Builders of small assembly machines need a pneumatic rotary gripper with two parallel fingers. It picks up a part, turns it a quarter turn and puts it down, all at one station. Separate gripping and turning units are too long for their arms. Some users later add position switches, so both motions must be readable from outside.

It bolts onto existing arms and carries existing jaws:

- Front: 66 h9 spigot, 4 mm high, in a through bore; four M6 on a 59 mm square.
- Rear: 50 h9 spigot, 2 mm high, in a through bore; four M6 on a 48 mm square.
- Two sides: two M8, 42 mm apart, 17 mm behind the front face.
- Jaws: fingers 12 × 10 mm, 19.3 mm apart when shut; two M5, 12 mm apart, the first 6 mm from the tip.
- Air: M5 ports, all on one side.

The maker is a pneumatics firm that machines, grinds and assembles. Its suppliers cast, forge, extrude, sinter, cut and stamp sheet, mould plastics and rubber, heat-treat and coat.

| Target | Value |
|---|---|
| Volume | 1,500 a year |
| Works cost | at most €240 |
| Length; width; height over fittings | 200; 80; 110 mm at most |
| Mass with fittings | 1.8 kg at most |
| Finger stroke | 7 mm each |
| Closing force at 0.5 MPa | 65 N per finger |
| Static pull along the unit, at the outer jaw screw | 255 N per finger |
| Swing | 90°, each end adjustable by 5° either way |
| Torque | 1.5 N m at 0.5 MPa; 3.5 N m at 1.0 MPa |
| Fastest swing, no load | 0.07 s |
| Swing with 0.5 kg, 20 mm radius of gyration | 0.2 s |
| Air | fingers 0.1 to 0.7 MPa; rotation 0.25 to 1.0 MPa |
| Surroundings | indoor, 5 to 60 °C |

---

**What the arm and the load ask for**

The front mounting decides the outline. The arm's plate has a 66 mm bore, and everything that turns must pass through it, so the head is 64 mm across. The hard cases are 65 N at each finger after friction, a 255 N pull on each finger, and the blow when a fast swing stops.

**Putting the grip cylinder inside the bearings**

A grip cylinder behind the body would add its own length. From cover to floor it takes 33.5 mm, and the unit is already 180 mm long, so it would reach about 213 mm against a limit of 200. I put the cylinder inside the hollow shank of the head, and the shank runs in two 30 × 42 × 7 bearings, 36.5 mm apart between centres.

Hoses to a turning head would have to cross the arm's mounting plate. Instead, finger air enters two ring-shaped galleries round the shank, sealed by three O-rings, and goes through radial holes to either side of the piston. No tube moves. The price is drag, which the rotary drive must overcome.

**Bore and levers for 65 N**

The piston pulls back to shut the fingers, so the rod takes some of its area. With a 25 mm bore and a 12 mm rod, π/4 × (25² − 12²) = 378 mm², or 189 N at 0.5 MPa. Two L-shaped levers have arms of 16 and 18 mm, so each finger gets 189 × 16 / (2 × 18) = 84 N at mid-stroke, its lowest value. A 20 mm bore with a 10 mm rod would give 52 N, which is too little before any friction.

The piston moves 6.3 mm for 7 mm at each finger. It is turned from 303 stainless with its rod. The levers are 420 stainless at 52 HRC, because their forks and tips slide under load.

**Balls under the fingers**

A plain T-slot is cheaper. With the grip at the outer jaw screw, 25.3 mm from the guide's line, and a 21.55 mm base, friction of 0.15 cuts 84 N to 84 / (1 + 2 × 0.15 × 25.3 / 21.55) = 62 N. That misses the target.

So each finger runs on two rows of six 3 mm balls. They don't recirculate: a row is 18 mm long in a 21.55 mm base, which leaves 3.55 mm, and the balls roll only half the 7 mm stroke. Plates close the ends. Gothic-arch tracks let each ball touch four flanks and carry load in every direction across the stroke. Guide and fingers are milled from 420 stainless, hardened to 55 HRC and ground in the tracks. I estimate 2.5 GPa of contact stress at the rated loads. ISO 76 allows 4.2 GPa on bearing steel, which falls to about 3.4 GPa at 55 HRC, so this steel serves and a costlier bearing grade isn't needed.

**A vane for the quarter turn**

A rack and pinion with a 7 mm pitch radius needs about 750 mm² of piston for the same torque, which means two 22 mm bores, two racks and a cut pinion. One vane needs one round chamber and one moving part, so the cost target chooses it.

The chamber is 45 mm across and 23 mm long round a 14 mm hub. Torque is 23 × (45² − 14²) / 8 = 5.26 N m per MPa, or 2.6 N m at 0.5 MPa. I allow 1.1 N m for greased seals, which leaves 1.5. A 40 mm chamber would leave 0.9.

The vane shaft is C45 with NBR moulded over its blade. A glass-filled PBT barrier with a rubber frame separates the two ports. Restrictors of 1.15 mm limit the fastest swing.

The vane shaft has its own two 688 bearings, so it can't be rigidly tied to the shank. Its flats drive a small hardened slider, which floats 0.3 mm each way in its pocket and lets the shaft shift 0.4 mm each way across that.

**Stopping without a cushion**

A hardened C45 lever on the shank lands on two M8 set screws, 48 mm apart, each locked by a nut. They also trim the swing. Shock absorbers would take more energy, but they add cost and, by the sums below, the loaded 0.2 s swing doesn't need them. The bare 0.07 s swing may.

I set the limit at 0.074 J. I estimate the turning parts' inertia at about 2.1 × 10⁻⁴ kg m². With the 0.5 kg part added it is 4.1 × 10⁻⁴. In a 0.2 s swing, ending at twice the mean speed, that brings ½ × 4.1 × 10⁻⁴ × 15.7² = 0.051 J. The bare head at 0.07 s brings 0.053 J if the restrictors hold its speed steady.

At 0.074 J I estimate 45 N m at the lever, or 1.88 kN at a bolt 24 mm from the axis. The lever overhangs the bearings, so the rear one sees 1.88 × 45.5 / 36.5 = 2.3 kN against 2.9 kN allowed. Three M6 screws hold about 50 N m by friction, and a pin backs them up.

**Making 1,500 a year**

Die casting the body and vane housing would need dies and still leave every bore to machine. Both are sawn from 6063 extrusions, machined and anodised. The head is turned from 6061 bar and hard anodised, since it is also the cylinder. The port plate is milled. Small resin parts are moulded, and the ball end plates, four to a unit, are stamped.

Bearings, standard seals, screws, pins, balls and magnets are bought. So are four elbow speed controllers for 6 mm tube.

**Switches later**

There is no wiring. A magnet on the piston faces a switch guide in the port face, and a magnet on the vane shaft swings behind two blind switch holes in the rear housing.

**Building it and opening it again**

1. Piston, rod cover and circlip go into the head from the front, then levers, pivots and the guide with its fingers.
2. The head slides into the body's bearings. A graded shim under the stopper lever sets a light preload.
3. The rotary unit is built separately, located on two dowels so that its flats find the slider, and bolted on from behind.
4. Stop screws, controllers and tubes come last.

For service, the rotary unit unbolts. With the stopper lever off, the head slides out forwards. The rear case pulls off by hand.

**Check against the brief**

- Volume: suited to 1,500 a year.
- Cost: not costed, so €240 isn't shown; parts and hours have to be priced before release. The vane, extrusions, 420 steel and plain stops serve it.
- Size: met, 180 long, 70 wide and 96 mm high over the controllers, against 200, 80 and 110 mm.
- Mass: met, about 1.7 kg against 1.8 kg.
- Mountings, jaws and ports: met as given.
- Stroke: met, 7 mm each.
- Closing force: 84 N before friction; 65 N to be tested.
- 255 N pull: to be tested. The guide's wall is only 1.0 mm between track and screw counterbore, so its stress has to be worked out first; smaller screws would thicken it.
- Swing and trim: met, 90° with 5° either way at each end.
- Torque: 1.5 N m at 0.5 MPa has no margin over the drag estimate; about 4.2 N m at 1.0 MPa. Both to be tested. If the drag is higher, the chamber must grow longer, which also helps at 0.25 MPa; the unit has 20 mm to spare.
- 0.07 s unloaded: to be tested. If the head overruns to twice its mean speed, the energy is four times as high and beyond the limit, and the stop screws must give way to shock absorbers.
- 0.2 s with 0.5 kg: 0.051 J, inside the limit; the stop force is to be tested.
- Air range: to be tested at the low end, where rotation has only about 0.2 N m left at 0.25 MPa.
- 60 °C: to be tested. The vane bearings' seats can open by 0.006 mm, so retaining compound holds the rings. The main seats end up about 0.01 mm loose, and the light preload falls too, since the aluminium shank grows more than the steel rings. The main outer rings therefore need the compound too, and the shim a preload worked out to last at 60 °C.
- Switches: places provided; switching to be tested.

There is no spring, to keep the unit short, so the grip is lost with the air, and a 0.5 kg part could then fall on a hand or fly off in mid-swing. Holding the part when the air fails is missed. Before release, a pilot-operated check valve that can also be vented by hand must go into the shutting line, with its pilot fed from the opening line. Which valve lets go at 0.1 MPa, where it sits, how long the grip then holds and what it adds to the cost have still to be worked out. The model doesn't have this valve yet.

design.py (build123d, millimetres) builds the pieces and their assembly, and ends with product, the parts list, where each made piece names the folder of its shop programs. Its other words: bodies: what moves as one, the first standing still; joins: how the copies of a body hold; joints: a tree, each at 0 in the pose drawn; after: joints that move first; stops: copies that meet at the end of a range; loops: pins that close a linkage; order: each copy with the way it comes from, and how far; show: about six seconds of the product at work; stands: false if it is held, hung or bolted down; mounted: what a wall, door or bench holds; along: threaded on before the wire is fixed; in_place: wound, tied or threaded where it sits; yearly: how many are made in a year; spec: the ratings, loads, sizes and flows of such a product; drives: what moves each axis; tools: tool points with their payload; tolerances: datums, sizes and fits that matter, by piece. Part 1 of 3:

FILE: design.py
"""Pneumatic rotary gripper: 25 mm bore, two parallel fingers, single vane, 90 degrees.

Pieces on the long axis have Z along it, toward the rear, and Y toward the port face.
Stations (names that end in _AT) count from the main body's front face.
"""

import math
from typing import NamedTuple

from build123d import *


# ---------------------------------------------------------------- holes and fits
PITCH = {2.5: 0.45, 3: 0.5, 4: 0.7, 5: 0.8, 6: 1, 8: 1.25}
DRILL_POINT = 140
REAM_STOCK, REAM_ROOM = 0.2, 0.8  # a reamer's pilot is so much smaller, and so much deeper
SLIP = 0.05  # play of a pilot or a sliding fit
PRESS, RING_PRESS = 0.02, 0.01  # grip of a pressed pin, and of a main bearing's ring
MOULDED_PLAY = 0.2
LEAD = 0.5  # lead-in chamfer
EDGE = 0.3  # broken edge


class Bore(NamedTuple):
    """A set of like holes: "drill", "ream", "tap", or flat-bottomed "sink" and "bore", from mouths that look along out."""

    name: str
    kind: str
    d: float
    depth: float
    out: tuple
    mouths: list
    chamfer: float = 0

    @property
    def core(self):
        return {"tap": self.d - PITCH.get(self.d, 0), "ream": self.d - REAM_STOCK}.get(self.kind, self.d)

    @property
    def drilled(self):
        return self.depth + {"tap": 2 * PITCH.get(self.d, 0), "ream": REAM_ROOM}.get(self.kind, 0)

    @property
    def point(self):
        return 0 if self.kind in ("sink", "bore") else self.core / 2 / math.tan(math.radians(DRILL_POINT / 2))


PX, NX, PY, NY, PZ, NZ = (1, 0, 0), (-1, 0, 0), (0, 1, 0), (0, -1, 0), (0, 0, 1), (0, 0, -1)
BOTH = (1, -1)


def four(x, y, z):
    return [(x, y, z), (-x, y, z), (-x, -y, z), (x, -y, z)]


def polar(r, angle, z=0):
    return (r * math.cos(math.radians(angle)), r * math.sin(math.radians(angle)), z)


# ---------------------------------------------------------------- main body
BODY_W, BODY_L, BODY_CORNER_D = 70, 59.5, 93
RELIEF_W, RELIEF_DEPTH = 26, 1
SPIGOT_D, SPIGOT_H = 66, 4  # 66 h9
SLOT_W, SLOT_MOUTH, SLOT_LIP = 17, 15, 1.5  # for the switch guide
SLOT_FLOOR = 23.5
EAR_ROOM_W, EAR_ROOM_DEPTH, EAR_ROOM_R = 24, 1.7, 1.6
FRONT_HOLES = 59
SIDE_HOLES, SIDE_HOLES_AT = 42, 17
THROUGH_HOLES, THROUGH_AT = 54, 27.5
LOCATOR_D, LOCATOR_AT = 6, 10  # 6 H9
LOCATOR_SLOT_L, LOCATOR_SLOT_DEPTH, LOCATOR_SLOT_AT = 8, 4, 45
FINGER_PORTS, SHUT_PORT_AT, OPEN_PORT_AT = 24, 11.5, 22.5
PORT_DEPTH, PASSAGE_D = 5.5, 2.5  # M5 x 0.8 ports
STOP_BOLTS, STOP_AT, STOP_BOLT_L = 48, 45, 40
BEARING_D, BEARING_OD, BEARING_W = 30, 42, 7  # 6806
BEARING_PITCH, BEARING_BALL, BEARING_BALLS = 36, 3, 22
BEARING_SEAT_D = BEARING_OD - RING_PRESS
SHIM_T = 0.5  # picked from 0.3 to 0.9 so that the lever, screwed home, holds both inner rings with a light preload
LEVER_AT = 40
REAR_BEARING_AT = LEVER_AT - SHIM_T - BEARING_W
BEARING_RELIEF_D, BEARING_RELIEF = 38, 0.5
SWIVEL_BORE, SWIVEL_GROOVE_D, SWIVEL_GROOVE_W = 30.2, 33.4, 2.7  # a 2 cord squeezed by a tenth
SWIVEL_RINGS_AT = (6.2, 17, 27.8)
GALLERY_W, GALLERIES_AT = 4, (11, 23)
HUB_ROOM_D, SWING_ROOM_R, SWING_ROOM_TOP, SWING_ROOM_CORNER = 43, 29, 12, 5.5
DRIVE_BOLT_X, DRIVE_BOLT_Y, DRIVE_BOLT_L = 30, 15, 25
PLATE_DOWELS, PLATE_DOWEL_L = [(-16, 29), (16, -29)], 12  # they centre the rotary unit before its shaft meets the stopper guide
DOWEL_D, DOWEL_L, DOWEL_IN = 4, 10, 5.5
HALF = BODY_W / 2
RELIEF_FLOOR = HALF - RELIEF_DEPTH
RELIEVED_SIDES = (PX, NX, NY)

BODY_HOLES = [
    Bore("front mounting", "tap", 6, 10, NZ, four(FRONT_HOLES / 2, FRONT_HOLES / 2, 0), EDGE),
    Bore("drive bolts", "tap", 4, 10.2, PZ, four(DRIVE_BOLT_X, DRIVE_BOLT_Y, BODY_L), 0.2),
    Bore("dowels", "ream", DOWEL_D - PRESS, DOWEL_IN + 0.5, PZ, [(x, y, BODY_L) for x, y in PLATE_DOWELS], EDGE),
    Bore("counterbores", "sink", 14, 4, PY, [(s * THROUGH_HOLES / 2, HALF, THROUGH_AT) for s in BOTH], EDGE),
    Bore("through mounting", "drill", 8.5, BODY_W - 3, PY, [(s * THROUGH_HOLES / 2, HALF - 4, THROUGH_AT) for s in BOTH]),
    Bore("stop bolts", "tap", 8, 31, PY, [(s * STOP_BOLTS / 2, HALF, STOP_AT) for s in BOTH], EDGE),
    Bore("finger ports", "tap", 5, PORT_DEPTH, PY, [(FINGER_PORTS / 2, HALF, SHUT_PORT_AT), (-FINGER_PORTS / 2, HALF, OPEN_PORT_AT)], 0.2),
    Bore("air passages", "drill", PASSAGE_D, 19, PY, [(FINGER_PORTS / 2, HALF - 7, SHUT_PORT_AT), (-FINGER_PORTS / 2, HALF - 7, OPEN_PORT_AT)]),
    *[Bore("side mounting", "tap", 8, 12, out, [(out[0] * HALF, s * SIDE_HOLES / 2, SIDE_HOLES_AT) for s in BOTH], LEAD) for out in (PX, NX)],
    *[Bore("locating hole", "ream", LOCATOR_D, 8, out, [(out[0] * RELIEF_FLOOR, out[1] * RELIEF_FLOOR, LOCATOR_AT)], 0.2) for out in RELIEVED_SIDES],
]
BODY_FRONT_BORE = [
    (BEARING_SEAT_D / 2 + LEAD, -SPIGOT_H), (BEARING_SEAT_D / 2, LEAD - SPIGOT_H), (BEARING_SEAT_D / 2, BEARING_W - SPIGOT_H),
    (BEARING_RELIEF_D / 2, BEARING_W - SPIGOT_H), (BEARING_RELIEF_D / 2, BEARING_W - SPIGOT_H + BEARING_RELIEF),
    (SWIVEL_BORE / 2 + EDGE, BEARING_W - SPIGOT_H + BEARING_RELIEF), (SWIVEL_BORE / 2, BEARING_W - SPIGOT_H + BEARING_RELIEF + EDGE),
    (SWIVEL_BORE / 2, REAR_BEARING_AT - BEARING_RELIEF),
]
BODY_REAR_BORE = [
    (HUB_ROOM_D / 2 + EDGE, BODY_L), (HUB_ROOM_D / 2, BODY_L - EDGE), (HUB_ROOM_D / 2, LEVER_AT), (BEARING_SEAT_D / 2, LEVER_AT - LEAD), (BEARING_SEAT_D / 2, REAR_BEARING_AT),
    (BEARING_RELIEF_D / 2, REAR_BEARING_AT), (BEARING_RELIEF_D / 2, REAR_BEARING_AT - BEARING_RELIEF), (SWIVEL_BORE / 2, REAR_BEARING_AT - BEARING_RELIEF),
]
BODY_GROOVES = [(z, SWIVEL_GROOVE_W) for z in SWIVEL_RINGS_AT] + [(z, GALLERY_W) for z in GALLERIES_AT]

# ---------------------------------------------------------------- switch guide
SWITCH_GUIDE_W, SWITCH_GUIDE_H, SWITCH_GUIDE_AT = 16.7, 9.8, 2
SWITCH_GUIDE_L = BODY_L - SWITCH_GUIDE_AT - 0.05
WINDOW_W, WINDOW_PITCH, WINDOW_END = 4.8, 7.4, 2.4
EAR_W, EAR_T, EAR_H = 20.4, 1.5, 8
DRAFT = 0.6

# ---------------------------------------------------------------- gripper head
HEAD_D, HEAD_FRONT_AT, HEAD_BACK_AT = 64, -32.6, -4.5
HEAD_HUB_D, SHANK_SEAT_D, SHANK_LAND_D, SHANK_END_AT = 34, BEARING_D - 0.01, 29.8, 43.5  # seats g6: the shank slides through both bearings
CYLINDER_D, CYLINDER_FLOOR_AT = 25, 28.5
COVER_D, COVER_L, COVER_AT, COVER_EDGE = 26, 9, -5, 0.2
COVER_FLANGE, COVER_CONE = 2, 0.9  # the cover's flange seats on the cone that leads both seals into the cylinder, clear of slots and groove
CLIP_T, CLIP_GROOVE_D, CLIP_GROOVE_W = 1.2, 27.2, 1.3  # DIN 472 26 x 1.2
CLIP_LUG, CLIP_B, CLIP_HOLE, CLIP_GAP = 4.7, 2.8, 2, 5.3
AIR_HOLES_AT = (9.8, 24.2)
PORT_RELIEF_D, PORT_RELIEF_W, PORT_RAMP = 25.6, 2, 1.1  # lets the piston seal pass the front air hole untouched
GUIDE_W, GUIDE_AT = 34, -24
PIVOT_Y, PIVOT_AT, PIVOT_D, PIVOT_L = 16, -14.5, 4, 30
LEVER_T = 5
LEVER_SLOT_W, LEVER_SLOT_L, LEVER_SLOT_AT = 5.2, 58, -8.5
GUIDE_SET_AT = -28.3
GUIDE_SCREW_X, GUIDE_SCREW_Y, GUIDE_SCREW_L = 12.6, 22.5, 12
GUIDE_DOWELS, GUIDE_DOWEL_D, GUIDE_DOWEL_L, GUIDE_DOWEL_IN = [(12.5, 11), (-12.5, -11)], 3, 8, 4.5
LEVER_SCREW_R, LEVER_SCREW_L = 9.5, 12
TICKS, LONG_TICK_EVERY, TICK_L, LONG_TICK_L = 72, 9, 3.5, 4.7
TICK_CUTTER, TICK_DEPTH = 1, 0.15  # the ticks are cut with a 1 mm mill
SET_SCREW_L = 5
SET_SEAT = 6.5  # a set screw's thread begins so far from its tip
SWING = 90
VANE_ANGLE = 270 - SWING / 2  # where vane and stopper lever point at the port B stop
LEVER_SCREW_ANGLES = (0, 120, 240)

HEAD_HOLES = [
    Bore("guide screws", "tap", 4, 7.3, NZ, four(GUIDE_SCREW_X, GUIDE_SCREW_Y, GUIDE_AT), 0.2),
    Bore("guide dowels", "ream", GUIDE_DOWEL_D - PRESS, GUIDE_DOWEL_IN + 0.3, NZ, [(x, y, GUIDE_AT) for x, y in GUIDE_DOWELS], EDGE),
    Bore("lever screws", "tap", 6, 10.6, PZ, [polar(LEVER_SCREW_R, VANE_ANGLE + a, SHANK_END_AT) for a in LEVER_SCREW_ANGLES], 0.2),
    Bore("lever pin", "ream", DOWEL_D - PRESS, DOWEL_IN + 0.5, PZ, [polar(LEVER_SCREW_R, VANE_ANGLE + 180, SHANK_END_AT)], EDGE),
    Bore("guide set screw seats", "sink", 6, HEAD_D / 2 - GUIDE_W / 2 - SET_SEAT, NX, [(-HEAD_D / 2, s * PIVOT_Y, GUIDE_SET_AT) for s in BOTH]),
    Bore("pivot set screw seats", "sink", 6, HEAD_D / 2 - PIVOT_L / 2 - SET_SEAT, NX, [(-HEAD_D / 2, s * PIVOT_Y, PIVOT_AT) for s in BOTH]),
    Bore("guide set screws", "tap", 5, SET_SEAT + 2, NX, [(-GUIDE_W / 2 - SET_SEAT, s * PIVOT_Y, GUIDE_SET_AT) for s in BOTH]),
    Bore("pivot set screws", "tap", 5, SET_SEAT + 1.3, NX, [(-PIVOT_L / 2 - SET_SEAT, s * PIVOT_Y, PIVOT_AT) for s in BOTH]),
    Bore("pivots", "ream", PIVOT_D + 0.02, PIVOT_L - 2.5, NX, [(2.5 - PIVOT_L / 2, s * PIVOT_Y, PIVOT_AT) for s in BOTH]),
    Bore("pivot knock-outs", "sink", 3, HEAD_D / 2 - PIVOT_L / 2 - 0.5, PX, [(HEAD_D / 2, s * PIVOT_Y, PIVOT_AT) for s in BOTH]),
    Bore("air holes", "drill", 1.5, 3.5, PX, [(SHANK_LAND_D / 2, 0, z) for z in AIR_HOLES_AT], LEAD),  # countersunk, since they pass under the swivel O-rings
]
HEAD_RIM = [(HEAD_D / 2 - LEAD, HEAD_FRONT_AT), (HEAD_D / 2, HEAD_FRONT_AT + LEAD), (HEAD_D / 2, HEAD_BACK_AT - EDGE)]
HEAD_SHANK = [
    (SHANK_LAND_D / 2 - LEAD, SHANK_END_AT), (SHANK_LAND_D / 2, SHANK_END_AT - 1), (SHANK_LAND_D / 2, LEVER_AT + 0.1),
    (SHANK_SEAT_D / 2, LEVER_AT - SHIM_T), (SHANK_SEAT_D / 2, REAR_BEARING_AT), (SHANK_LAND_D / 2, REAR_BEARING_AT - 1),
    (SHANK_LAND_D / 2, BEARING_W - SPIGOT_H + 1), (SHANK_SEAT_D / 2, BEARING_W - SPIGOT_H), (SHANK_SEAT_D / 2, -SPIGOT_H),
    (HEAD_HUB_D / 2, -SPIGOT_H), (HEAD_HUB_D / 2, HEAD_BACK_AT), (HEAD_D / 2 - EDGE, HEAD_BACK_AT), HEAD_RIM[-1],
]
HEAD_BORE = [
    (COVER_D / 2 + 0.8, HEAD_FRONT_AT), (COVER_D / 2 + 0.8, GUIDE_AT), (COVER_D / 2, GUIDE_AT + 2), (COVER_D / 2, COVER_AT + COVER_FLANGE),
    (CYLINDER_D / 2, COVER_AT + COVER_FLANGE + COVER_CONE), (CYLINDER_D / 2, CYLINDER_FLOOR_AT),
]
PORT_RELIEF = [
    (CYLINDER_D / 2, AIR_HOLES_AT[0] - PORT_RELIEF_W / 2 - PORT_RAMP), (PORT_RELIEF_D / 2, AIR_HOLES_AT[0] - PORT_RELIEF_W / 2),
    (PORT_RELIEF_D / 2, AIR_HOLES_AT[0] + PORT_RELIEF_W / 2), (CYLINDER_D / 2, AIR_HOLES_AT[0] + PORT_RELIEF_W / 2 + PORT_RAMP),
]

# ---------------------------------------------------------------- fingers, guide and levers
FINGER_W, FINGER_T, FINGER_TIP_AT = 12, 10, -63
SHUT_GAP, FINGER_STROKE = 19.3, 7
JAW_THREAD, JAW_HOLE_FROM_TIP, JAW_HOLE_PITCH = 5, 6, 12
FINGER_AT = -29.2  # the back of the finger's base
FINGER_H = FINGER_AT - FINGER_TIP_AT
BASE_H, BASE_OUTER, ROOT_W, ROOT_H = 8.1, 13.5, 1.2, 0.7
FINGER_EDGE = 0.5
BALL_D, BALLS_IN_ROW, BALL_X, BALL_AT = 3, 6, 6.4, -31.7  # a row leaves half the stroke free to roll in
ARCH_R, CONTACT_ANGLE = 1.6, 45  # gothic arches: each ball touches four ground flanks
BALL_PRELOAD = 0.002  # across each ball: the balls are graded in steps of 0.001 and picked for each finger, so that it has no shake
ARCH_X, ARCH_Z, _ = polar(ARCH_R - (BALL_D - BALL_PRELOAD) / 2, CONTACT_ANGLE)  # a flank's centre lies so far beyond the ball's
GUIDE_T, GUIDE_L, CHANNEL_W, CHANNEL_FLOOR, CHANNEL_R = 10.3, 62.6, 14, 4.7, 0.5
GUIDE_SINK_D, GUIDE_SINK = 7.3, 4.4
GUIDE_WINDOW_W, GUIDE_WINDOW_L, GUIDE_WINDOW_Y = 5.6, 15, 15.4
STOP_PLATE_T, STOP_PLATE_BACK, STOP_PLATE_EAR = 1.6, 0.2, 6.8
BASE_INNER = STOP_PLATE_T - SHUT_GAP / 2  # the inner plates meet when the fingers are shut
BASE_L = BASE_OUTER - BASE_INNER
PLATE_SCREW_X, PLATE_SCREW_Z, PLATE_SCREW_L, PLATE_HOLE_D = 3.1, 5.1, 5, 2.9
PLATE_SCREW_HEAD, PLATE_SCREW_CONE, PLATE_SCREW_K, PLATE_SINK_D = 4.7, 5.5, 1.5, 5.6  # an ISO 7046 head in its ISO 15065 countersink lies under the face
PLATE_SCREW_SUNK = (PLATE_SINK_D - PLATE_SCREW_CONE) / 2
LONG_ARM, TIP_D, NECK_W, NECK_FROM_TIP, LEVER_HUB_R = 18, 5, 3.1, 3.2, 4.5
FORK_W, FORK_END, FORK_ROOT, FORK_STEP = 8.6, 19.3, 15.5, 10.5
FORK_T = LEVER_T / 2 - SLIP
TIP_T, TIP_STEP, TIP_FILLET = 3.4, 13, 0.5  # the tip is thinned, which leaves the finger a sound wall behind its tracks
LEVER_FILLET, FORK_FILLET = 1.6, 1
LEVER_PLAY = 0.1
LEVER_TILT = math.degrees(math.asin(FINGER_STROKE / 2 / LONG_ARM))
PISTON_STROKE = 2 * PIVOT_Y * math.tan(math.radians(LEVER_TILT))
CROSS_PIN_AT = PIVOT_AT + PISTON_STROKE / 2
LEVER_TIP_Y = PIVOT_Y - FINGER_STROKE / 2
LEVER_TIP_AT = PIVOT_AT - LONG_ARM * math.cos(math.radians(LEVER_TILT))
POCKET_Y, POCKET_L, POCKET_DEPTH, POCKET_R = LEVER_TIP_Y - SHUT_GAP / 2, 6.2, 6.2, 1.3

JAW_HOLES_Z = [FINGER_H - JAW_HOLE_FROM_TIP - k * JAW_HOLE_PITCH for k in (0, 1)]
FINGER_HOLES = [
    Bore("jaw screws", "tap", JAW_THREAD, FINGER_T + 1.7, PY, [(0, FINGER_T, z) for z in JAW_HOLES_Z], EDGE),
    *[Bore("stop plate screws", "tap", 2.5, 4.3, out, [(s * PLATE_SCREW_X, y, PLATE_SCREW_Z) for s in BOTH]) for out, y in ((PY, BASE_OUTER), (NY, BASE_INNER))],
]
GUIDE_HOLES = [
    Bore("screw seats", "sink", GUIDE_SINK_D, GUIDE_SINK, PZ, four(GUIDE_SCREW_X, GUIDE_SCREW_Y, GUIDE_T)),
    Bore("guide screws", "drill", 4.5, GUIDE_T - GUIDE_SINK + 0.5, PZ, four(GUIDE_SCREW_X, GUIDE_SCREW_Y, GUIDE_T - GUIDE_SINK)),
    Bore("dowels", "ream", GUIDE_DOWEL_D + 0.1, 4, NZ, [(-x, y, 0) for x, y in GUIDE_DOWELS], EDGE),
]

# ---------------------------------------------------------------- piston; its heights count from the cross pin
ROD_D, CROSS_PIN_D, CROSS_PIN_L = 12, 4, 10
ROD_NOSE, ROD_SLOT_DEPTH = 4.3, 6.5
BUMPER_T, BUMPER_D, BUMPER_BORE = 1.5, 19.6, ROD_D - 0.4
BUMPER_Z = COVER_AT + COVER_L + PISTON_STROKE - CROSS_PIN_AT
PISTON_STEP_D, PISTON_LAND = 20, 1.6
PISTON_GROOVE_D, PISTON_GROOVE_W, PISTON_SEAL_W = 19, 2.6, 2.2
MAGNET_OD, MAGNET_ID, MAGNET_T = 23, 15, 3  # neodymium: 6 mT at a switch in the guide
HOLDER_D, HOLDER_T, HOLDER_STEM_L = 23.5, 2, 9
SPARE_STROKE = 0.6  # behind the piston when the fingers are shut
HOLDER_NECK_D, HOLDER_NECK_L, HOLDER_PIN_HOLES = 4.6, 2, 18
PISTON_BACK = CYLINDER_FLOOR_AT - SPARE_STROKE - HOLDER_T - MAGNET_T - CROSS_PIN_AT
PISTON_SEAL_Z = PISTON_BACK - PISTON_LAND - PISTON_GROOVE_W / 2
PISTON_FRONT = PISTON_BACK - 2 * PISTON_LAND - PISTON_GROOVE_W
PISTON_R, ROD_R = (CYLINDER_D - 2 * SLIP) / 2, (ROD_D - SLIP) / 2
PISTON_OUTSIDE = [
    (ROD_R - LEAD, -ROD_NOSE), (ROD_R, 1.2 - ROD_NOSE), (ROD_R, BUMPER_Z + BUMPER_T), (PISTON_STEP_D / 2, BUMPER_Z + BUMPER_T), (PISTON_STEP_D / 2, PISTON_FRONT),
    (PISTON_R - EDGE, PISTON_FRONT), (PISTON_R, PISTON_FRONT + EDGE), (PISTON_R, PISTON_BACK - EDGE), (PISTON_R - EDGE, PISTON_BACK),
]
PISTON_HOLES = [
    Bore("magnet holder", "tap", 6, HOLDER_STEM_L + 2, PZ, [(0, 0, PISTON_BACK)], EDGE),
    Bore("cross pin", "ream", CROSS_PIN_D - PRESS, ROD_D + 1, PX, [(ROD_D / 2, 0, 0)]),
]
HOLDER_OUTSIDE = [
    (2.3, -HOLDER_STEM_L), (3, 0.7 - HOLDER_STEM_L), (3, 0), (MAGNET_ID / 2 - SLIP - EDGE, 0), (MAGNET_ID / 2 - SLIP, EDGE), (MAGNET_ID / 2 - SLIP, MAGNET_T),
    (HOLDER_D / 2, MAGNET_T), (HOLDER_D / 2, MAGNET_T + HOLDER_T),
]
HOLDER_HOLES = [Bore("pin spanner", "drill", 2, HOLDER_T + 0.3, PZ, [(s * HOLDER_PIN_HOLES / 2, 0, MAGNET_T + HOLDER_T) for s in BOTH])]
COVER_GROOVE_D, COVER_GROOVE_Z, RING_GROOVE_W = 22.6, 6, 2  # grooves for a 1.5 cord
ROD_SEAL_OD, ROD_SEAL_H, ROD_GROOVE_W, ROD_GROOVE_Z = 18, 3, 3.5, 6
COVER_R, COVER_NOSE_R = (COVER_D - SLIP) / 2, (CYLINDER_D - SLIP) / 2
COVER_OUTSIDE = [
    (COVER_NOSE_R - EDGE, COVER_L), (COVER_NOSE_R, COVER_L - EDGE), (COVER_NOSE_R, COVER_FLANGE + COVER_CONE), (COVER_R, COVER_FLANGE), (COVER_R, COVER_EDGE), (COVER_R - COVER_EDGE, 0),
]

# ---------------------------------------------------------------- stopper lever; it points along X, and its heights count from the shim's rear face
STOPPER_R, STOPPER_FACE, STOPPER_FILLET = 28, 7, 2.5
STOPPER_RIM_H, STOPPER_ARM_TOP, STOPPER_HUB_D, STOPPER_H = 0.7, 9.5, 40, 16.2
STOPPER_SEAT = SHANK_END_AT - LEVER_AT
STOPPER_WEB = 3
CLOSE_FIT = 0.02  # of a reamed hole on a ground pin
STOPPER_PILOT_D = SHANK_LAND_D + SLIP
TRIM, STOP_TIP_D = 5, 6.8  # degrees by which each bolt moves its end of the swing, either way; its flat point
BOLT_OUT = STOPPER_R * math.sin(math.asin(STOPPER_FACE / STOPPER_R) + math.radians(TRIM)) - STOPPER_FACE
BOLT_IN = STOPPER_FACE / math.cos(math.radians(TRIM)) - (STOP_BOLTS - STOP_TIP_D) / 2 * math.tan(math.radians(TRIM)) - STOPPER_FACE
SLIDER_W, SLIDER_L, SLIDER_T, SLIDER_R, SLIDER_HOLE_L, SLIDER_HOLE_R = 12, 35, 3.4, 2, 8.8, 1.4
SLIDER_POCKET_DEPTH, SLIDER_FLOAT = 3.5, 0.3  # the pocket keeps the slider well within the catch of the shaft's lead-in
SHAFT_ROOM_D, SHAFT_ROOM_DEPTH = 10, 5
RETAINER_T, RETAINER_HOLE, RETAINER_SCREW_R, RETAINER_SCREW_L = 1.2, 10, 16.8, 6
RETAINER_ANGLES = (60, 180, 300)
STOPPER_HOLES = [
    Bore("screw seats", "sink", 10.5, STOPPER_H - STOPPER_SEAT - STOPPER_WEB, PZ, [polar(LEVER_SCREW_R, a, STOPPER_H) for a in LEVER_SCREW_ANGLES]),
    Bore("lever screws", "drill", 6.6, STOPPER_WEB + 0.3, PZ, [polar(LEVER_SCREW_R, a, STOPPER_SEAT + STOPPER_WEB) for a in LEVER_SCREW_ANGLES]),
    Bore("retainer screws", "tap", 3, 6, PZ, [polar(RETAINER_SCREW_R, a, STOPPER_H) for a in RETAINER_ANGLES], 0.2),
    Bore("lever pin", "ream", DOWEL_D + CLOSE_FIT, 5, NZ, [polar(LEVER_SCREW_R, 180, STOPPER_SEAT)], EDGE),
]

# ---------------------------------------------------------------- rotary unit
PLATE_W, PLATE_T, PLATE_CORNER_D = 68, 16, 90
ROTARY_PORTS, ROTARY_PORTS_AT = 12, 69
RESTRICTOR_D, RESTRICTOR_Y = 1.15, 20.2  # vents the swept air in 0.07 s at the fastest
HOUSING_W, HOUSING_L, HOUSING_CORNER_D = 57, 31.5, 76
HOUSING_AT = BODY_L + PLATE_T
FLUTE_X, FLUTE_R, FLUTE_FLANK = 25.4, 4.2, 30
REAR_SPIGOT_D, REAR_SPIGOT_H, REAR_HOLES = 50, 2, 48  # 50 h9
HOUSING_END = HOUSING_L + REAR_SPIGOT_H
HOUSING_SCREW_L, HOUSING_SCREW_SINK = 20, 5.4
SWITCH_HOLE_D, SWITCH_HOLE_X, SWITCH_HOLE_AT = 7.2, 10.8, 102
SWITCH_HOLE_DEPTH = 22.5  # blind, and walled off from the magnet lever, which swings behind them
SWITCH_GROOVE_D, SWITCH_GROOVE_W, SWITCH_GROOVE_DEPTH = 8, 1.5, 3.3
NOSE_D, NOSE_L, NOSE_GROOVE_D = 50, 4, 47.6
SEAM_GAP = 0.15  # the nose, not the flange, bottoms in the port plate
CHAMBER_D, CHAMBER_L = 45, 23  # its mouth has no chamfer, which would let air round the seals; they go in through a loading sleeve
CHAMBER_END = CHAMBER_L - NOSE_L
SHAFT_D, SEAL_LAND_D, SHAFT_HOLE_D, SHAFT_GROOVE_D, SHAFT_GROOVE_OFF = 8, 10, 10.2, 12.65, 2.5
SMALL_BEARING_OD, SMALL_BEARING_W, SMALL_INNER_OD, SMALL_RELIEF_D, SMALL_RELIEF = 16, 5, 10.6, 12.5, 0.4  # 688
SMALL_PRESS = 0.015  # the middle of an N6 seat, which grips every outer ring; the bearings have clearance class C3 for it
SMALL_SEAT_D, SMALL_SEAT_OFF = SMALL_BEARING_OD - SMALL_PRESS, 6.5  # each seat's floor lies so far from its chamber wall
PLATE_SEAT, HOUSING_SEAT_Z = PLATE_T - NOSE_L - SMALL_SEAT_OFF, CHAMBER_END + SMALL_SEAT_OFF
CASE_SEAT_D, CASE_SEAT_DEPTH, CASE_GROOVE_D, CASE_GROOVE_W = 31.7, 2.6, 32.6, 1.8
CASE_Z = HOUSING_END - CASE_SEAT_DEPTH
VANE_HUB_D = 14
BARRIER_PIN_X, BARRIER_PIN_D, BARRIER_PIN_L, BARRIER_PIN_IN = 4, 4, 32, 5
BARRIER_PIN_Y = (CHAMBER_D + VANE_HUB_D) / 4  # on the line of the air's push
PORT_Z = ROTARY_PORTS_AT - BODY_L

PLATE_HOLES = [
    Bore("screw seats", "sink", 9.5, HOUSING_SCREW_SINK, NZ, four(REAR_HOLES / 2, REAR_HOLES / 2, 0)),
    Bore("housing screws", "drill", 5.5, PLATE_T - HOUSING_SCREW_SINK + 0.3, NZ, four(REAR_HOLES / 2, REAR_HOLES / 2, HOUSING_SCREW_SINK)),
    Bore("drive bolts", "drill", 4.5, PLATE_T + 0.3, NZ, four(DRIVE_BOLT_X, DRIVE_BOLT_Y, 0)),
    Bore("dowels", "ream", DOWEL_D + SLIP, PLATE_DOWEL_L - DOWEL_IN + LEAD, NZ, [(x, y, 0) for x, y in PLATE_DOWELS], EDGE),
    Bore("shaft", "drill", SHAFT_HOLE_D, PLATE_T - NOSE_L + 0.3, NZ, [(0, 0, 0)]),
    Bore("bearing relief", "sink", SMALL_RELIEF_D, PLATE_SEAT + SMALL_RELIEF, NZ, [(0, 0, 0)]),
    Bore("bearing seat", "bore", SMALL_SEAT_D, PLATE_SEAT, NZ, [(0, 0, 0)], EDGE),
    Bore("nose seat", "bore", NOSE_D, NOSE_L, PZ, [(0, 0, PLATE_T)], LEAD),
    Bore("barrier pins", "ream", BARRIER_PIN_D + CLOSE_FIT, BARRIER_PIN_L - BARRIER_PIN_IN - CHAMBER_L + LEAD, PZ, [(s * BARRIER_PIN_X, BARRIER_PIN_Y, PLATE_T - NOSE_L) for s in BOTH], EDGE),
    Bore("rotation ports", "tap", 5, PORT_DEPTH, PY, [(s * ROTARY_PORTS / 2, PLATE_W / 2, PORT_Z) for s in BOTH], 0.2),
    Bore("air passages", "drill", PASSAGE_D, PLATE_W / 2 - 7 - RESTRICTOR_Y + 1, PY, [(s * ROTARY_PORTS / 2, PLATE_W / 2 - 7, PORT_Z) for s in BOTH]),
    Bore("restrictors", "drill", RESTRICTOR_D, PLATE_T - NOSE_L - PORT_Z, PZ, [(s * ROTARY_PORTS / 2, RESTRICTOR_Y, PLATE_T - NOSE_L) for s in BOTH]),
]
HOUSING_HOLES = [
    Bore("housing screws", "tap", 5, 10.8, NZ, four(REAR_HOLES / 2, REAR_HOLES / 2, SEAM_GAP), 0.2),
    Bore("barrier pins", "ream", BARRIER_PIN_D - PRESS, BARRIER_PIN_IN + 0.3, NZ, [(s * BARRIER_PIN_X, BARRIER_PIN_Y, CHAMBER_END) for s in BOTH], EDGE),
    Bore("rear mounting", "tap", 6, 10, PZ, four(REAR_HOLES / 2, REAR_HOLES / 2, HOUSING_L), 0.2),
    Bore("switch holes", "drill", SWITCH_HOLE_D, SWITCH_HOLE_DEPTH, PY, [(s * SWITCH_HOLE_X, HOUSING_W / 2, SWITCH_HOLE_AT - HOUSING_AT) for s in BOTH], 0.2),
]
HOUSING_FRONT_BORE = [(CHAMBER_D / 2, -NOSE_L), (CHAMBER_D / 2, CHAMBER_END), (SHAFT_HOLE_D / 2, CHAMBER_END)]
HOUSING_REAR_BORE = [
    (CASE_SEAT_D / 2 + EDGE, HOUSING_END), (CASE_SEAT_D / 2, HOUSING_END - EDGE), (CASE_SEAT_D / 2, CASE_Z),
    (SMALL_SEAT_D / 2 + EDGE, CASE_Z), (SMALL_SEAT_D / 2, CASE_Z - EDGE), (SMALL_SEAT_D / 2, HOUSING_SEAT_Z),
    (SMALL_RELIEF_D / 2, HOUSING_SEAT_Z), (SMALL_RELIEF_D / 2, HOUSING_SEAT_Z - SMALL_RELIEF), (SHAFT_HOLE_D / 2, HOUSING_SEAT_Z - SMALL_RELIEF),
]

VANE_AT, JOURNAL_D = HOUSING_AT - NOSE_L, SHAFT_D - 0.01  # g6: the air's load turns with the shaft, so only the outer rings are pressed
VANE_FLOAT = 0.04  # between each shoulder and its inner ring: the two shoulders keep the vane in the middle of its chamber
FRONT_SHOULDER, REAR_SHOULDER = VANE_FLOAT - SMALL_SEAT_OFF, CHAMBER_L + SMALL_SEAT_OFF - VANE_FLOAT
LAND_LEAD = 0.8  # leads each seal land into its O-ring
HUB_INSET, BLADE_R, BLADE_T, BLADE_INSET, BLADE_FILLET = 1, 20.5, 4, 1.8, 5.2
SHAFT_FLATS, SHAFT_FLATS_L, FLAT_LEAD = 6, 6.5, 0.8
SHAFT_FRONT = LEVER_AT + STOPPER_H - SLIDER_POCKET_DEPTH - FLAT_LEAD - VANE_AT  # the lead-in passes right through the slider
MAGNET_LEVER_AT, REAR_FLAT, REAR_FLAT_L = HOUSING_AT + CASE_Z + 0.4, 3.3, 7.5
SHAFT_BACK = MAGNET_LEVER_AT + REAR_FLAT_L - VANE_AT
FRONT_JOURNAL, REAR_JOURNAL = [
    [
        (JOURNAL_D / 2 - LEAD, end), (JOURNAL_D / 2, end + way * LEAD), (JOURNAL_D / 2, shoulder), (SEAL_LAND_D / 2 - EDGE, shoulder), (SEAL_LAND_D / 2, shoulder + way * LAND_LEAD),
        (SEAL_LAND_D / 2, wall + way * HUB_INSET), (VANE_HUB_D / 2, wall + way * HUB_INSET),
    ]
    for end, shoulder, wall, way in ((SHAFT_FRONT, FRONT_SHOULDER, 0, 1), (SHAFT_BACK, REAR_SHOULDER, CHAMBER_L, -1))
]
JACKET_T, JACKET_GAP, LIP_W, LIP_BEVEL, LIP_SQUEEZE = 8.6, 0.5, 1.2, 0.4, 0.2
COLLAR_CREST, COLLAR_RAMP, COLLAR_GAP = 0.3, 0.5, 0.2  # a collar bears only at its rim, and swells inward

BARRIER_GAP, BARRIER_STEM, BARRIER_BOSS_R, BARRIER_FILLET = MOULDED_PLAY, 4.3, 3.9, 1.2
BARRIER_HOLE_D = BARRIER_PIN_D + CLOSE_FIT  # reamed, so that it doesn't knock on its pins
BARRIER_L = CHAMBER_L - MOULDED_PLAY
BARRIER_GROOVE_W, BARRIER_GLAND, FRAME_T, FRAME_BEVEL, FRAME_SQUEEZE = 2.2, 1.55, 1.6, 0.45, 0.3

# Magnet lever
MAGNET_HUB_D, MAGNET_HUB_H, MAGNET_ARM_W, MAGNET_ARM_H, MAGNET_R = 13, 8, 7.4, 4.2, 9.8
SWITCH_MAGNET_D, SWITCH_MAGNET_H, MAGNET_SCREW_Z, MAGNET_SCREW_L = 4, 3, 4.2, 4
MAGNET_PAD_X, MAGNET_PAD_W, INSERT_D, INSERT_L, INSERT_SINK = 7.7, 8, 4, 4, 0.2
MAGNET_LEVER_HOLES = [Bore("insert", "drill", INSERT_D, INSERT_L + 1, PX, [(MAGNET_PAD_X, 0, MAGNET_SCREW_Z)])]

# Rear case
CASE_D, CASE_TOP_D, CASE_H, CASE_WALL, CASE_EDGE_R = 31.5, 29, 10.6, 1.4, 1
CASE_SLIT_PITCH, CASE_SLIT_W, CASE_SLIT_L = 4.6, 1, 6.6
BARB_D, BARB_LEAD, BARB_H = 32.4, 1, 1.2  # a barb's back slopes to the groove's edge, 30 degrees, so that the case pulls off by hand

# ---------------------------------------------------------------- speed controllers: heights over the port face, the tube along X
ELBOW_D, ELBOW_FOOT, ELBOW_TOP, ELBOW_AXIS = 9.6, 1.4, 13.3, 7.2
NECK_D, BARREL_D, BARREL_FROM, BARREL_TO, COLLAR_FROM, COLLAR_TO = 7.4, 11.6, 9.3, 18.3, 19.4, 20.7
STEM_D, STEM_THREAD_L, STEM_HEX, STEM_TOP = 7, 3.5, 8, 15.8
STEM_CUP_D, STEM_CUP_DEPTH = 6, 0.6
ELBOW_PAD_W, ELBOW_PAD_H = 4, 9
GASKET_GAP, GASKET_T = 0.5, 0.6
NEEDLE_D, NEEDLE_L = 2.5, 15
LOCK_D, LOCK_H, LOCK_RIM, LOCK_TEETH = 7.8, 3.4, 2.1, 30
KNOB_D, KNOB_H, KNOB_FLUTES = 5, 4, 12
TUBE_D, TUBE_BORE, TUBE_FROM, TUBE_L = 6, 4, 6.5, 20
# Each controller: x, y and z of its port, where its tube points, the height of its knob's top, and how far its lock nut is backed off
CONTROLLERS = [
    (-FINGER_PORTS / 2, SHUT_PORT_AT, BODY_W, 69, 25.7, 3.3),
    (FINGER_PORTS / 2, OPEN_PORT_AT, BODY_W, 93, 26, 0),
    (-ROTARY_PORTS / 2, ROTARY_PORTS_AT, HALF + PLATE_W / 2, 97, 24, 0),
    (ROTARY_PORTS / 2, ROTARY_PORTS_AT, HALF + PLATE_W / 2, 93, 24, 0),
]
LOCK_NUT_TURNS = (48, 32)

# ---------------------------------------------------------------- air
WORKING_MPA, ROTARY_MAX_MPA, GRIP_MAX_MPA = 0.5, 1.0, 0.7
VANE_NM_PER_MPA = CHAMBER_L * (CHAMBER_D**2 - VANE_HUB_D**2) / 8 / 1000
SEAL_DRAG_NM = 0.5 + 0.3 + 0.3  # greased: the swivel rings' squeeze, a gallery's pressure on two of them, and the vane's seals
PEAK_NM = 3.5
FASTEST_SWING = 0.07  # seconds, with no load
SHUTTING_AREA = math.pi / 4 * (CYLINDER_D**2 - ROD_D**2)

ON_FLOOR = (Align.CENTER, Align.CENTER, Align.MIN)
HANGING = (Align.CENTER, Align.CENTER, Align.MAX)


# ================================================================ features that several pieces share
def section(points):
    """Half of a turned section, from (radius, height) corners."""
    with BuildSketch(Plane.XZ) as half:
        Polygon(*points, align=None)
    return half.sketch


def ring_section(inner_d, outer_d, middle, width):
    return section([(inner_d / 2, middle - width / 2), (outer_d / 2, middle - width / 2), (outer_d / 2, middle + width / 2), (inner_d / 2, middle + width / 2)])


def hole_shape(bore):
    r, core = bore.d / 2, bore.core / 2
    corners = [(0, 0), (r + bore.chamfer, 0), (r, -bore.chamfer), (r, -bore.depth), (core, -bore.depth), (core, -bore.drilled), (0, -bore.drilled - bore.point)]
    with BuildPart() as hole:
        revolve(section(list(dict.fromkeys(corners))), Axis.Z)
    return hole.part


def cut_holes(bores):
    for bore in bores:
        shape = hole_shape(bore)
        with Locations(*[Plane(mouth, z_dir=bore.out) for mouth in bore.mouths]):
            add(shape, mode=Mode.SUBTRACT)


def break_corners(corner_d, height, inward):
    """The lathe breaks the edge where the round corners of a square piece meet an end face."""
    revolve(section([(corner_d / 2 - LEAD, height), (corner_d / 2 + LEAD, height), (corner_d / 2 + LEAD, height + 2 * LEAD * inward)]), Axis.Z, mode=Mode.SUBTRACT)


def cut_groove(inner_d, outer_d, middle, width):
    revolve(ring_section(inner_d, outer_d, middle, width), Axis.Z, mode=Mode.SUBTRACT)


# ================================================================ main body
def body_section():
    with BuildSketch() as outline:
        Rectangle(BODY_W, BODY_W)
        Circle(BODY_CORNER_D / 2, mode=Mode.INTERSECT)
        with PolarLocations(HALF, 3, start_angle=180, angular_range=270):
            Polygon((0, -RELIEF_W / 2), (0, RELIEF_W / 2), (-RELIEF_DEPTH, RELIEF_W / 2 - RELIEF_DEPTH), (-RELIEF_DEPTH, RELIEF_DEPTH - RELIEF_W / 2), align=None, mode=Mode.SUBTRACT)
        with Locations((0, SLOT_FLOOR)):
            Rectangle(SLOT_W, HALF - SLOT_LIP - SLOT_FLOOR, align=(Align.CENTER, Align.MIN), mode=Mode.SUBTRACT)
            Rectangle(SLOT_MOUTH, HALF, align=(Align.CENTER, Align.MIN), mode=Mode.SUBTRACT)
    return outline.sketch


def swing_room():
    with BuildSketch() as room:
        Circle(SWING_ROOM_R)
        with Locations((0, SWING_ROOM_TOP)):
            Rectangle(BODY_W, HALF, align=(Align.CENTER, Align.MIN), mode=Mode.SUBTRACT)
        fillet(room.vertices().group_by(Axis.Y)[-1], SWING_ROOM_CORNER)
    return room.sketch


def ear_room():
    with BuildSketch() as room:
        with Locations((0, SLOT_FLOOR)):
            RectangleRounded(EAR_ROOM_W, HALF - SLOT_LIP - SLOT_FLOOR, EAR_ROOM_R, align=(Align.CENTER, Align.MIN))
    return room.sketch


def make_main_body():
    with BuildPart() as body:
        extrude(Pos(Z=-SPIGOT_H) * body_section(), BODY_L + SPIGOT_H)
        revolve(section([(SPIGOT_D / 2 - LEAD, -SPIGOT_H), (SPIGOT_D / 2, LEAD - SPIGOT_H), (SPIGOT_D / 2, 0), (BODY_W, 0), (BODY_W, -SPIGOT_H)]), Axis.Z, mode=Mode.SUBTRACT)
        break_corners(BODY_CORNER_D, 0, 1)
        break_corners(BODY_CORNER_D, BODY_L, -1)
        revolve(section([(0, -SPIGOT_H), *BODY_FRONT_BORE, *BODY_REAR_BORE[-2::-1], (0, BODY_L)]), Axis.Z, mode=Mode.SUBTRACT)
        for middle, width in BODY_GROOVES:
            cut_groove(SHANK_LAND_D, SWIVEL_GROOVE_D, middle, width)
        extrude(Pos(Z=LEVER_AT) * swing_room(), BODY_L - LEVER_AT, mode=Mode.SUBTRACT)
        extrude(Pos(Z=BODY_L) * ear_room(), -EAR_ROOM_DEPTH, mode=Mode.SUBTRACT)
        with BuildSketch(*[Plane(Vector(out) * RELIEF_FLOOR + (0, 0, LOCATOR_SLOT_AT), x_dir=PZ, z_dir=out) for out in RELIEVED_SIDES]):
            SlotOverall(LOCATOR_SLOT_L, LOCATOR_D)
        extrude(amount=-LOCATOR_SLOT_DEPTH, mode=Mode.SUBTRACT)
        cut_holes(BODY_HOLES)
    return body.part


def switch_guide_outside():
    """Z is up from the slot's floor, and Y = 0 is the rear end."""
    with BuildPart() as guide:
        with BuildSketch():
            Rectangle(SWITCH_GUIDE_W, SWITCH_GUIDE_L, align=(Align.CENTER, Align.MAX))
        extrude(amount=SWITCH_GUIDE_H, taper=DRAFT)
        with BuildSketch():
            Rectangle(EAR_W, EAR_T, align=(Align.CENTER, Align.MAX))
        extrude(amount=EAR_H, taper=DRAFT)
    return guide.part


def make_switch_guide():
    with BuildPart() as guide:
        add(switch_guide_outside())
        with BuildSketch(Plane.XY.offset(SWITCH_GUIDE_H)):
            with Locations(*[(s * WINDOW_PITCH / 2, -SWITCH_GUIDE_L / 2) for s in BOTH]):
                Rectangle(WINDOW_W, SWITCH_GUIDE_L - 2 * WINDOW_END)
        extrude(amount=-SWITCH_GUIDE_H, taper=-DRAFT, mode=Mode.SUBTRACT)
    return guide.part


# ================================================================ gripper unit
def tick_places(long):
    """Where the cutter stands for the long or the short ticks of the angle scale."""
    return [polar(HEAD_D / 2 + TICK_CUTTER / 2 - TICK_DEPTH, 360 * k / TICKS, HEAD_BACK_AT) for k in range(TICKS) if (k % LONG_TICK_EVERY == 0) == long]


def make_gripper_head():
    with BuildPart() as head:
        revolve(section([(0, SHANK_END_AT), *HEAD_SHANK, *HEAD_RIM[-2::-1], *HEAD_BORE, (0, CYLINDER_FLOOR_AT)]), Axis.Z)
        revolve(section(PORT_RELIEF), Axis.Z, mode=Mode.SUBTRACT)
        cut_groove(CYLINDER_D, CLIP_GROOVE_D, COVER_AT - CLIP_GROOVE_W / 2, CLIP_GROOVE_W)
        with BuildSketch(Plane.XY.offset(GUIDE_AT)):
            Rectangle(GUIDE_W, 2 * HEAD_D)
        extrude(amount=HEAD_FRONT_AT - GUIDE_AT, mode=Mode.SUBTRACT)
        with BuildSketch(Plane.XY.offset(GUIDE_AT)):
            SlotOverall(LEVER_SLOT_L, LEVER_SLOT_W, rotation=90)
        extrude(amount=LEVER_SLOT_AT - GUIDE_AT, mode=Mode.SUBTRACT)
        cut_holes(HEAD_HOLES)
        for long, length in ((True, LONG_TICK_L), (False, TICK_L)):
            with Locations(*tick_places(long)):
                Cylinder(TICK_CUTTER / 2, length, align=HANGING, mode=Mode.SUBTRACT)
    return head.part


def make_piston():
    with BuildPart() as piston:
        revolve(section([(0, -ROD_NOSE), *PISTON_OUTSIDE, (0, PISTON_BACK)]), Axis.Z)
        cut_groove(PISTON_GROOVE_D, CYLINDER_D, PISTON_SEAL_Z, PISTON_GROOVE_W)
        with Locations((0, 0, ROD_SLOT_DEPTH)):
            Box(LEVER_SLOT_W, 2 * ROD_D, ROD_SLOT_DEPTH + ROD_NOSE, align=HANGING, mode=Mode.SUBTRACT)
        cut_holes(PISTON_HOLES)
    return piston.part


def make_magnet_holder():
    with BuildPart() as holder:
        revolve(section([(0, -HOLDER_STEM_L), *HOLDER_OUTSIDE, (0, HOLDER_OUTSIDE[-1][1])]), Axis.Z)
        cut_groove(HOLDER_NECK_D, MAGNET_ID, -HOLDER_NECK_L / 2, HOLDER_NECK_L)
        cut_holes(HOLDER_HOLES)
    return holder.part


def make_bumper():
    with BuildPart() as bumper:
        with BuildSketch():
            Circle(BUMPER_D / 2)
            Circle(BUMPER_BORE / 2, mode=Mode.SUBTRACT)
        extrude(amount=BUMPER_T)
    return bumper.part


def make_rod_cover():
    with BuildPart() as cover:
        revolve(section([(0, COVER_L), *COVER_OUTSIDE, (0, 0)]), Axis.Z)
        Hole(ROD_D / 2)
        chamfer(cover.edges().filter_by(GeomType.CIRCLE).group_by(SortBy.RADIUS)[0], EDGE)
        cut_groove(COVER_GROOVE_D, COVER_D, COVER_GROOVE_Z, RING_GROOVE_W)
        cut_groove(ROD_R, ROD_SEAL_OD, ROD_GROOVE_Z, ROD_GROOVE_W)
    return cover.part

def lever_outline(forked=True):
    """The pivot is the origin, the long arm points along Y and the fork along -X."""
    with BuildSketch() as outline:
        Circle(LEVER_HUB_R)
        Rectangle(FORK_END, FORK_W, align=(Align.MAX, Align.CENTER))
        Polygon((-FORK_W / 2, 0), (FORK_W / 2, 0), (NECK_W / 2, LONG_ARM - NECK_FROM_TIP), (NECK_W / 2, LONG_ARM), (-NECK_W / 2, LONG_ARM), (-NECK_W / 2, LONG_ARM - NECK_FROM_TIP), align=None)
        with Locations((0, LONG_ARM)):
            Circle(TIP_D / 2)
        fillet([v for v in outline.vertices() if v.X < -1 and v.X > -FORK_STEP and abs(v.Y - FORK_W / 2) < 0.01], LEVER_FILLET)
        fillet(outline.vertices().group_by(Axis.X)[0], 1.5)
        if forked:
            with Locations((-FORK_END, 0)):
                SlotCenterToCenter(2 * (FORK_END - FORK_ROOT), CROSS_PIN_D + LEVER_PLAY, mode=Mode.SUBTRACT)
    return outline.sketch


def make_finger_lever():
    with BuildPart() as lever:
        extrude(lever_outline(), LEVER_T)
        with BuildSketch(Plane.XZ):
            with Locations((-FORK_STEP, FORK_T)):
                RectangleRounded(FORK_END, LEVER_T, FORK_FILLET, align=(Align.MAX, Align.MIN))
        extrude(amount=FORK_W, both=True, mode=Mode.SUBTRACT)
        with BuildSketch(Plane.YZ):
            with Locations(*[(TIP_STEP, LEVER_T / 2 + s * (TIP_T + LEVER_T) / 2) for s in BOTH]):
                RectangleRounded(LONG_ARM, LEVER_T, TIP_FILLET, align=(Align.MIN, Align.CENTER))
        extrude(amount=TIP_D, both=True, mode=Mode.SUBTRACT)
        Hole((PIVOT_D + SLIP) / 2)
    return lever.part


def track_sections(height):
    """The arches in which the two rows of balls run, half in the guide and half in the finger."""
    with BuildSketch() as arch:
        with Locations((-ARCH_X, -ARCH_Z)):
            Circle(ARCH_R)
        Rectangle(BALL_D, BALL_D, align=(Align.MIN, Align.MIN), mode=Mode.INTERSECT)
        mirror(about=Plane.XZ)
        mirror(about=Plane.YZ)
    with BuildSketch() as tracks:
        with Locations(*[(s * BALL_X, height) for s in BOTH]):
            add(arch.sketch)
    return tracks.sketch


def guide_outline(stock=0):
    with BuildSketch() as outline:
        Rectangle(GUIDE_W - SLIP + 2 * stock, GUIDE_L)
        Circle(HEAD_D / 2, mode=Mode.INTERSECT)
    return outline.sketch


def make_guide():
    """Z points to the fingertips, from the face that lies on the head."""
    with BuildPart() as guide:
        extrude(guide_outline(), GUIDE_T)
        with BuildSketch(Plane.XZ):
            with Locations((0, CHANNEL_FLOOR)):
                RectangleRounded(CHANNEL_W, GUIDE_T, CHANNEL_R, align=(Align.CENTER, Align.MIN))
            Polygon((-CHANNEL_W / 2, GUIDE_T - LEAD), (CHANNEL_W / 2, GUIDE_T - LEAD), (CHANNEL_W / 2 + LEAD, GUIDE_T), (-CHANNEL_W / 2 - LEAD, GUIDE_T), align=None)
            add(track_sections(GUIDE_AT - BALL_AT))
        extrude(amount=HEAD_D, both=True, mode=Mode.SUBTRACT)
        with BuildSketch():
            with Locations(*[(0, s * GUIDE_WINDOW_Y) for s in BOTH]):
                SlotOverall(GUIDE_WINDOW_L, GUIDE_WINDOW_W, rotation=90)
        extrude(amount=CHANNEL_FLOOR, mode=Mode.SUBTRACT)
        cut_holes(GUIDE_HOLES)
    return guide.part


def finger_corners():
    """Seen along X: Y = 0 is the gripping face, and Z points to the tip."""
    return [
        (BASE_INNER, 0), (BASE_OUTER, 0), (BASE_OUTER, BASE_H), (FINGER_T + ROOT_W, BASE_H), (FINGER_T, BASE_H + ROOT_H), (FINGER_T, FINGER_H),
        (0, FINGER_H), (0, BASE_H + ROOT_H), (-ROOT_W, BASE_H), (BASE_INNER, BASE_H),
    ]


def make_finger():
    with BuildPart() as finger:
        with BuildSketch(Plane.YZ):
            Polygon(*finger_corners(), align=None)
        extrude(amount=FINGER_W / 2, both=True)
        chamfer(finger.edges().filter_by(Plane.YZ).filter_by_position(Axis.Z, BASE_H, FINGER_H), FINGER_EDGE)
        with BuildSketch(Plane.XZ):
            add(track_sections(FINGER_AT - BALL_AT))
        extrude(amount=BASE_L, both=True, mode=Mode.SUBTRACT)
        with BuildSketch():
            with Locations((0, POCKET_Y)):
                RectangleRounded(POCKET_L, TIP_D + LEVER_PLAY, POCKET_R)
        extrude(amount=POCKET_DEPTH, mode=Mode.SUBTRACT)
        cut_holes(FINGER_HOLES)
        with Locations(*[Plane((0, 0, z), z_dir=NY) for z in JAW_HOLES_Z]):
            CounterSinkHole(JAW_THREAD / 2, JAW_THREAD / 2 + EDGE, FINGER_T / 2, counter_sink_angle=90)
    return finger.part


def stop_plate_corners():
    side = [(FINGER_W / 2 - 0.8, STOP_PLATE_BACK), (STOP_PLATE_EAR, 1.8), (STOP_PLATE_EAR, 5.2), (FINGER_W / 2, 6.4), (FINGER_W / 2, BASE_H)]
    return side + [(-x, y) for x, y in side[::-1]]


def make_ball_stop_plate():
    with BuildPart() as plate:
        with BuildSketch() as outline:
            Polygon(*stop_plate_corners(), align=None)
            fillet(outline.vertices(), STOP_PLATE_T / 2)
        extrude(amount=STOP_PLATE_T)
        with Locations(*[(s * PLATE_SCREW_X, PLATE_SCREW_Z, STOP_PLATE_T) for s in BOTH]):
            CounterSinkHole(PLATE_HOLE_D / 2, PLATE_SINK_D / 2, counter_sink_angle=90)
    return plate.part


# ================================================================ stopper
def stopper_outline():
    with BuildSketch() as outline:
        with Locations((-STOPPER_FACE / math.sin(math.radians(SWING / 2)), 0)):
            Rectangle(2 * STOPPER_R, 2 * STOPPER_R, rotation=-SWING / 2, align=(Align.MIN, Align.MIN))
        Circle(STOPPER_R, mode=Mode.INTERSECT)
        Circle(STOPPER_HUB_D / 2)
        fillet([v for v in outline.vertices() if abs(math.hypot(v.X, v.Y) - STOPPER_HUB_D / 2) < 0.01 and abs(v.Y) > 1], STOPPER_FILLET)
    return outline.sketch


def slider_pocket():
    with BuildSketch() as pocket:
        RectangleRounded(SLIDER_W, SLIDER_L + 2 * SLIDER_FLOAT, SLIDER_R)
    return pocket.sketch


def make_stopper_lever():
    with BuildPart() as lever:
        Cylinder(HEAD_HUB_D / 2, STOPPER_RIM_H, align=ON_FLOOR)
        extrude(Pos(Z=STOPPER_RIM_H) * stopper_outline(), STOPPER_ARM_TOP - STOPPER_RIM_H)
        with Locations((0, 0, STOPPER_ARM_TOP)):
            Cylinder(STOPPER_HUB_D / 2, STOPPER_H - STOPPER_ARM_TOP, align=ON_FLOOR)
        revolve(section([(0, 0), (STOPPER_PILOT_D / 2 + EDGE, 0), (STOPPER_PILOT_D / 2, EDGE), (STOPPER_PILOT_D / 2, STOPPER_SEAT), (0, STOPPER_SEAT)]), Axis.Z, mode=Mode.SUBTRACT)
        extrude(Pos(Z=STOPPER_H) * slider_pocket(), -SLIDER_POCKET_DEPTH, mode=Mode.SUBTRACT)
        with Locations((0, 0, STOPPER_H)):
            Cylinder(SHAFT_ROOM_D / 2, SHAFT_ROOM_DEPTH, align=HANGING, mode=Mode.SUBTRACT)
        cut_holes(STOPPER_HOLES)
    return lever.part


def slider_outline():
    with BuildSketch() as outline:
        RectangleRounded(SLIDER_W - LEVER_PLAY, SLIDER_L, SLIDER_R)
        RectangleRounded(SLIDER_HOLE_L, SHAFT_FLATS, SLIDER_HOLE_R, mode=Mode.SUBTRACT)
    return outline.sketch


def make_stopper_guide():
    with BuildPart() as slider:
        extrude(slider_outline(), SLIDER_T)
        chamfer(slider.faces().sort_by(Axis.Z)[-1].inner_wires()[0].edges(), LEAD)
    return slider.part


def make_lever_retainer():
    with BuildPart() as retainer:
        with BuildSketch():
            Circle(STOPPER_HUB_D / 2)
            Circle(RETAINER_HOLE / 2, mode=Mode.SUBTRACT)
            with Locations(*[polar(RETAINER_SCREW_R, a) for a in RETAINER_ANGLES]):
                Circle(3.4 / 2, mode=Mode.SUBTRACT)
        extrude(amount=RETAINER_T)
    return retainer.part


# ================================================================ rotary unit
def plate_outline():
    with BuildSketch() as outline:
        Rectangle(PLATE_W, PLATE_W)
        Circle(PLATE_CORNER_D / 2, mode=Mode.INTERSECT)
    return outline.sketch


def make_port_plate():
    with BuildPart() as plate:
        extrude(plate_outline(), PLATE_T)
        chamfer(plate.edges().group_by(Axis.Z)[0] + plate.edges().group_by(Axis.Z)[-1], EDGE)
        cut_holes(PLATE_HOLES)
        cut_groove(SHAFT_D, SHAFT_GROOVE_D, PLATE_T - NOSE_L - SHAFT_GROOVE_OFF, RING_GROOVE_W)
    return plate.part


def housing_section():
    lean = math.radians(FLUTE_FLANK)
    touch = (-FLUTE_R * math.sin(lean), FLUTE_R * math.cos(lean))
    mouth = (FLUTE_R, touch[1] + (FLUTE_R - touch[0]) * math.tan(lean))
    with BuildSketch() as outline:
        Rectangle(HOUSING_W, HOUSING_W)
        Circle(HOUSING_CORNER_D / 2, mode=Mode.INTERSECT)
        with Locations(*[Location((x, y), 0 if x > 0 else 180) for x, y, _ in four(FLUTE_X, DRIVE_BOLT_Y, 0)]):
            Circle(FLUTE_R, mode=Mode.SUBTRACT)
            Polygon((touch[0], -touch[1]), (mouth[0], -mouth[1]), mouth, touch, align=None, mode=Mode.SUBTRACT)
    return outline.sketch
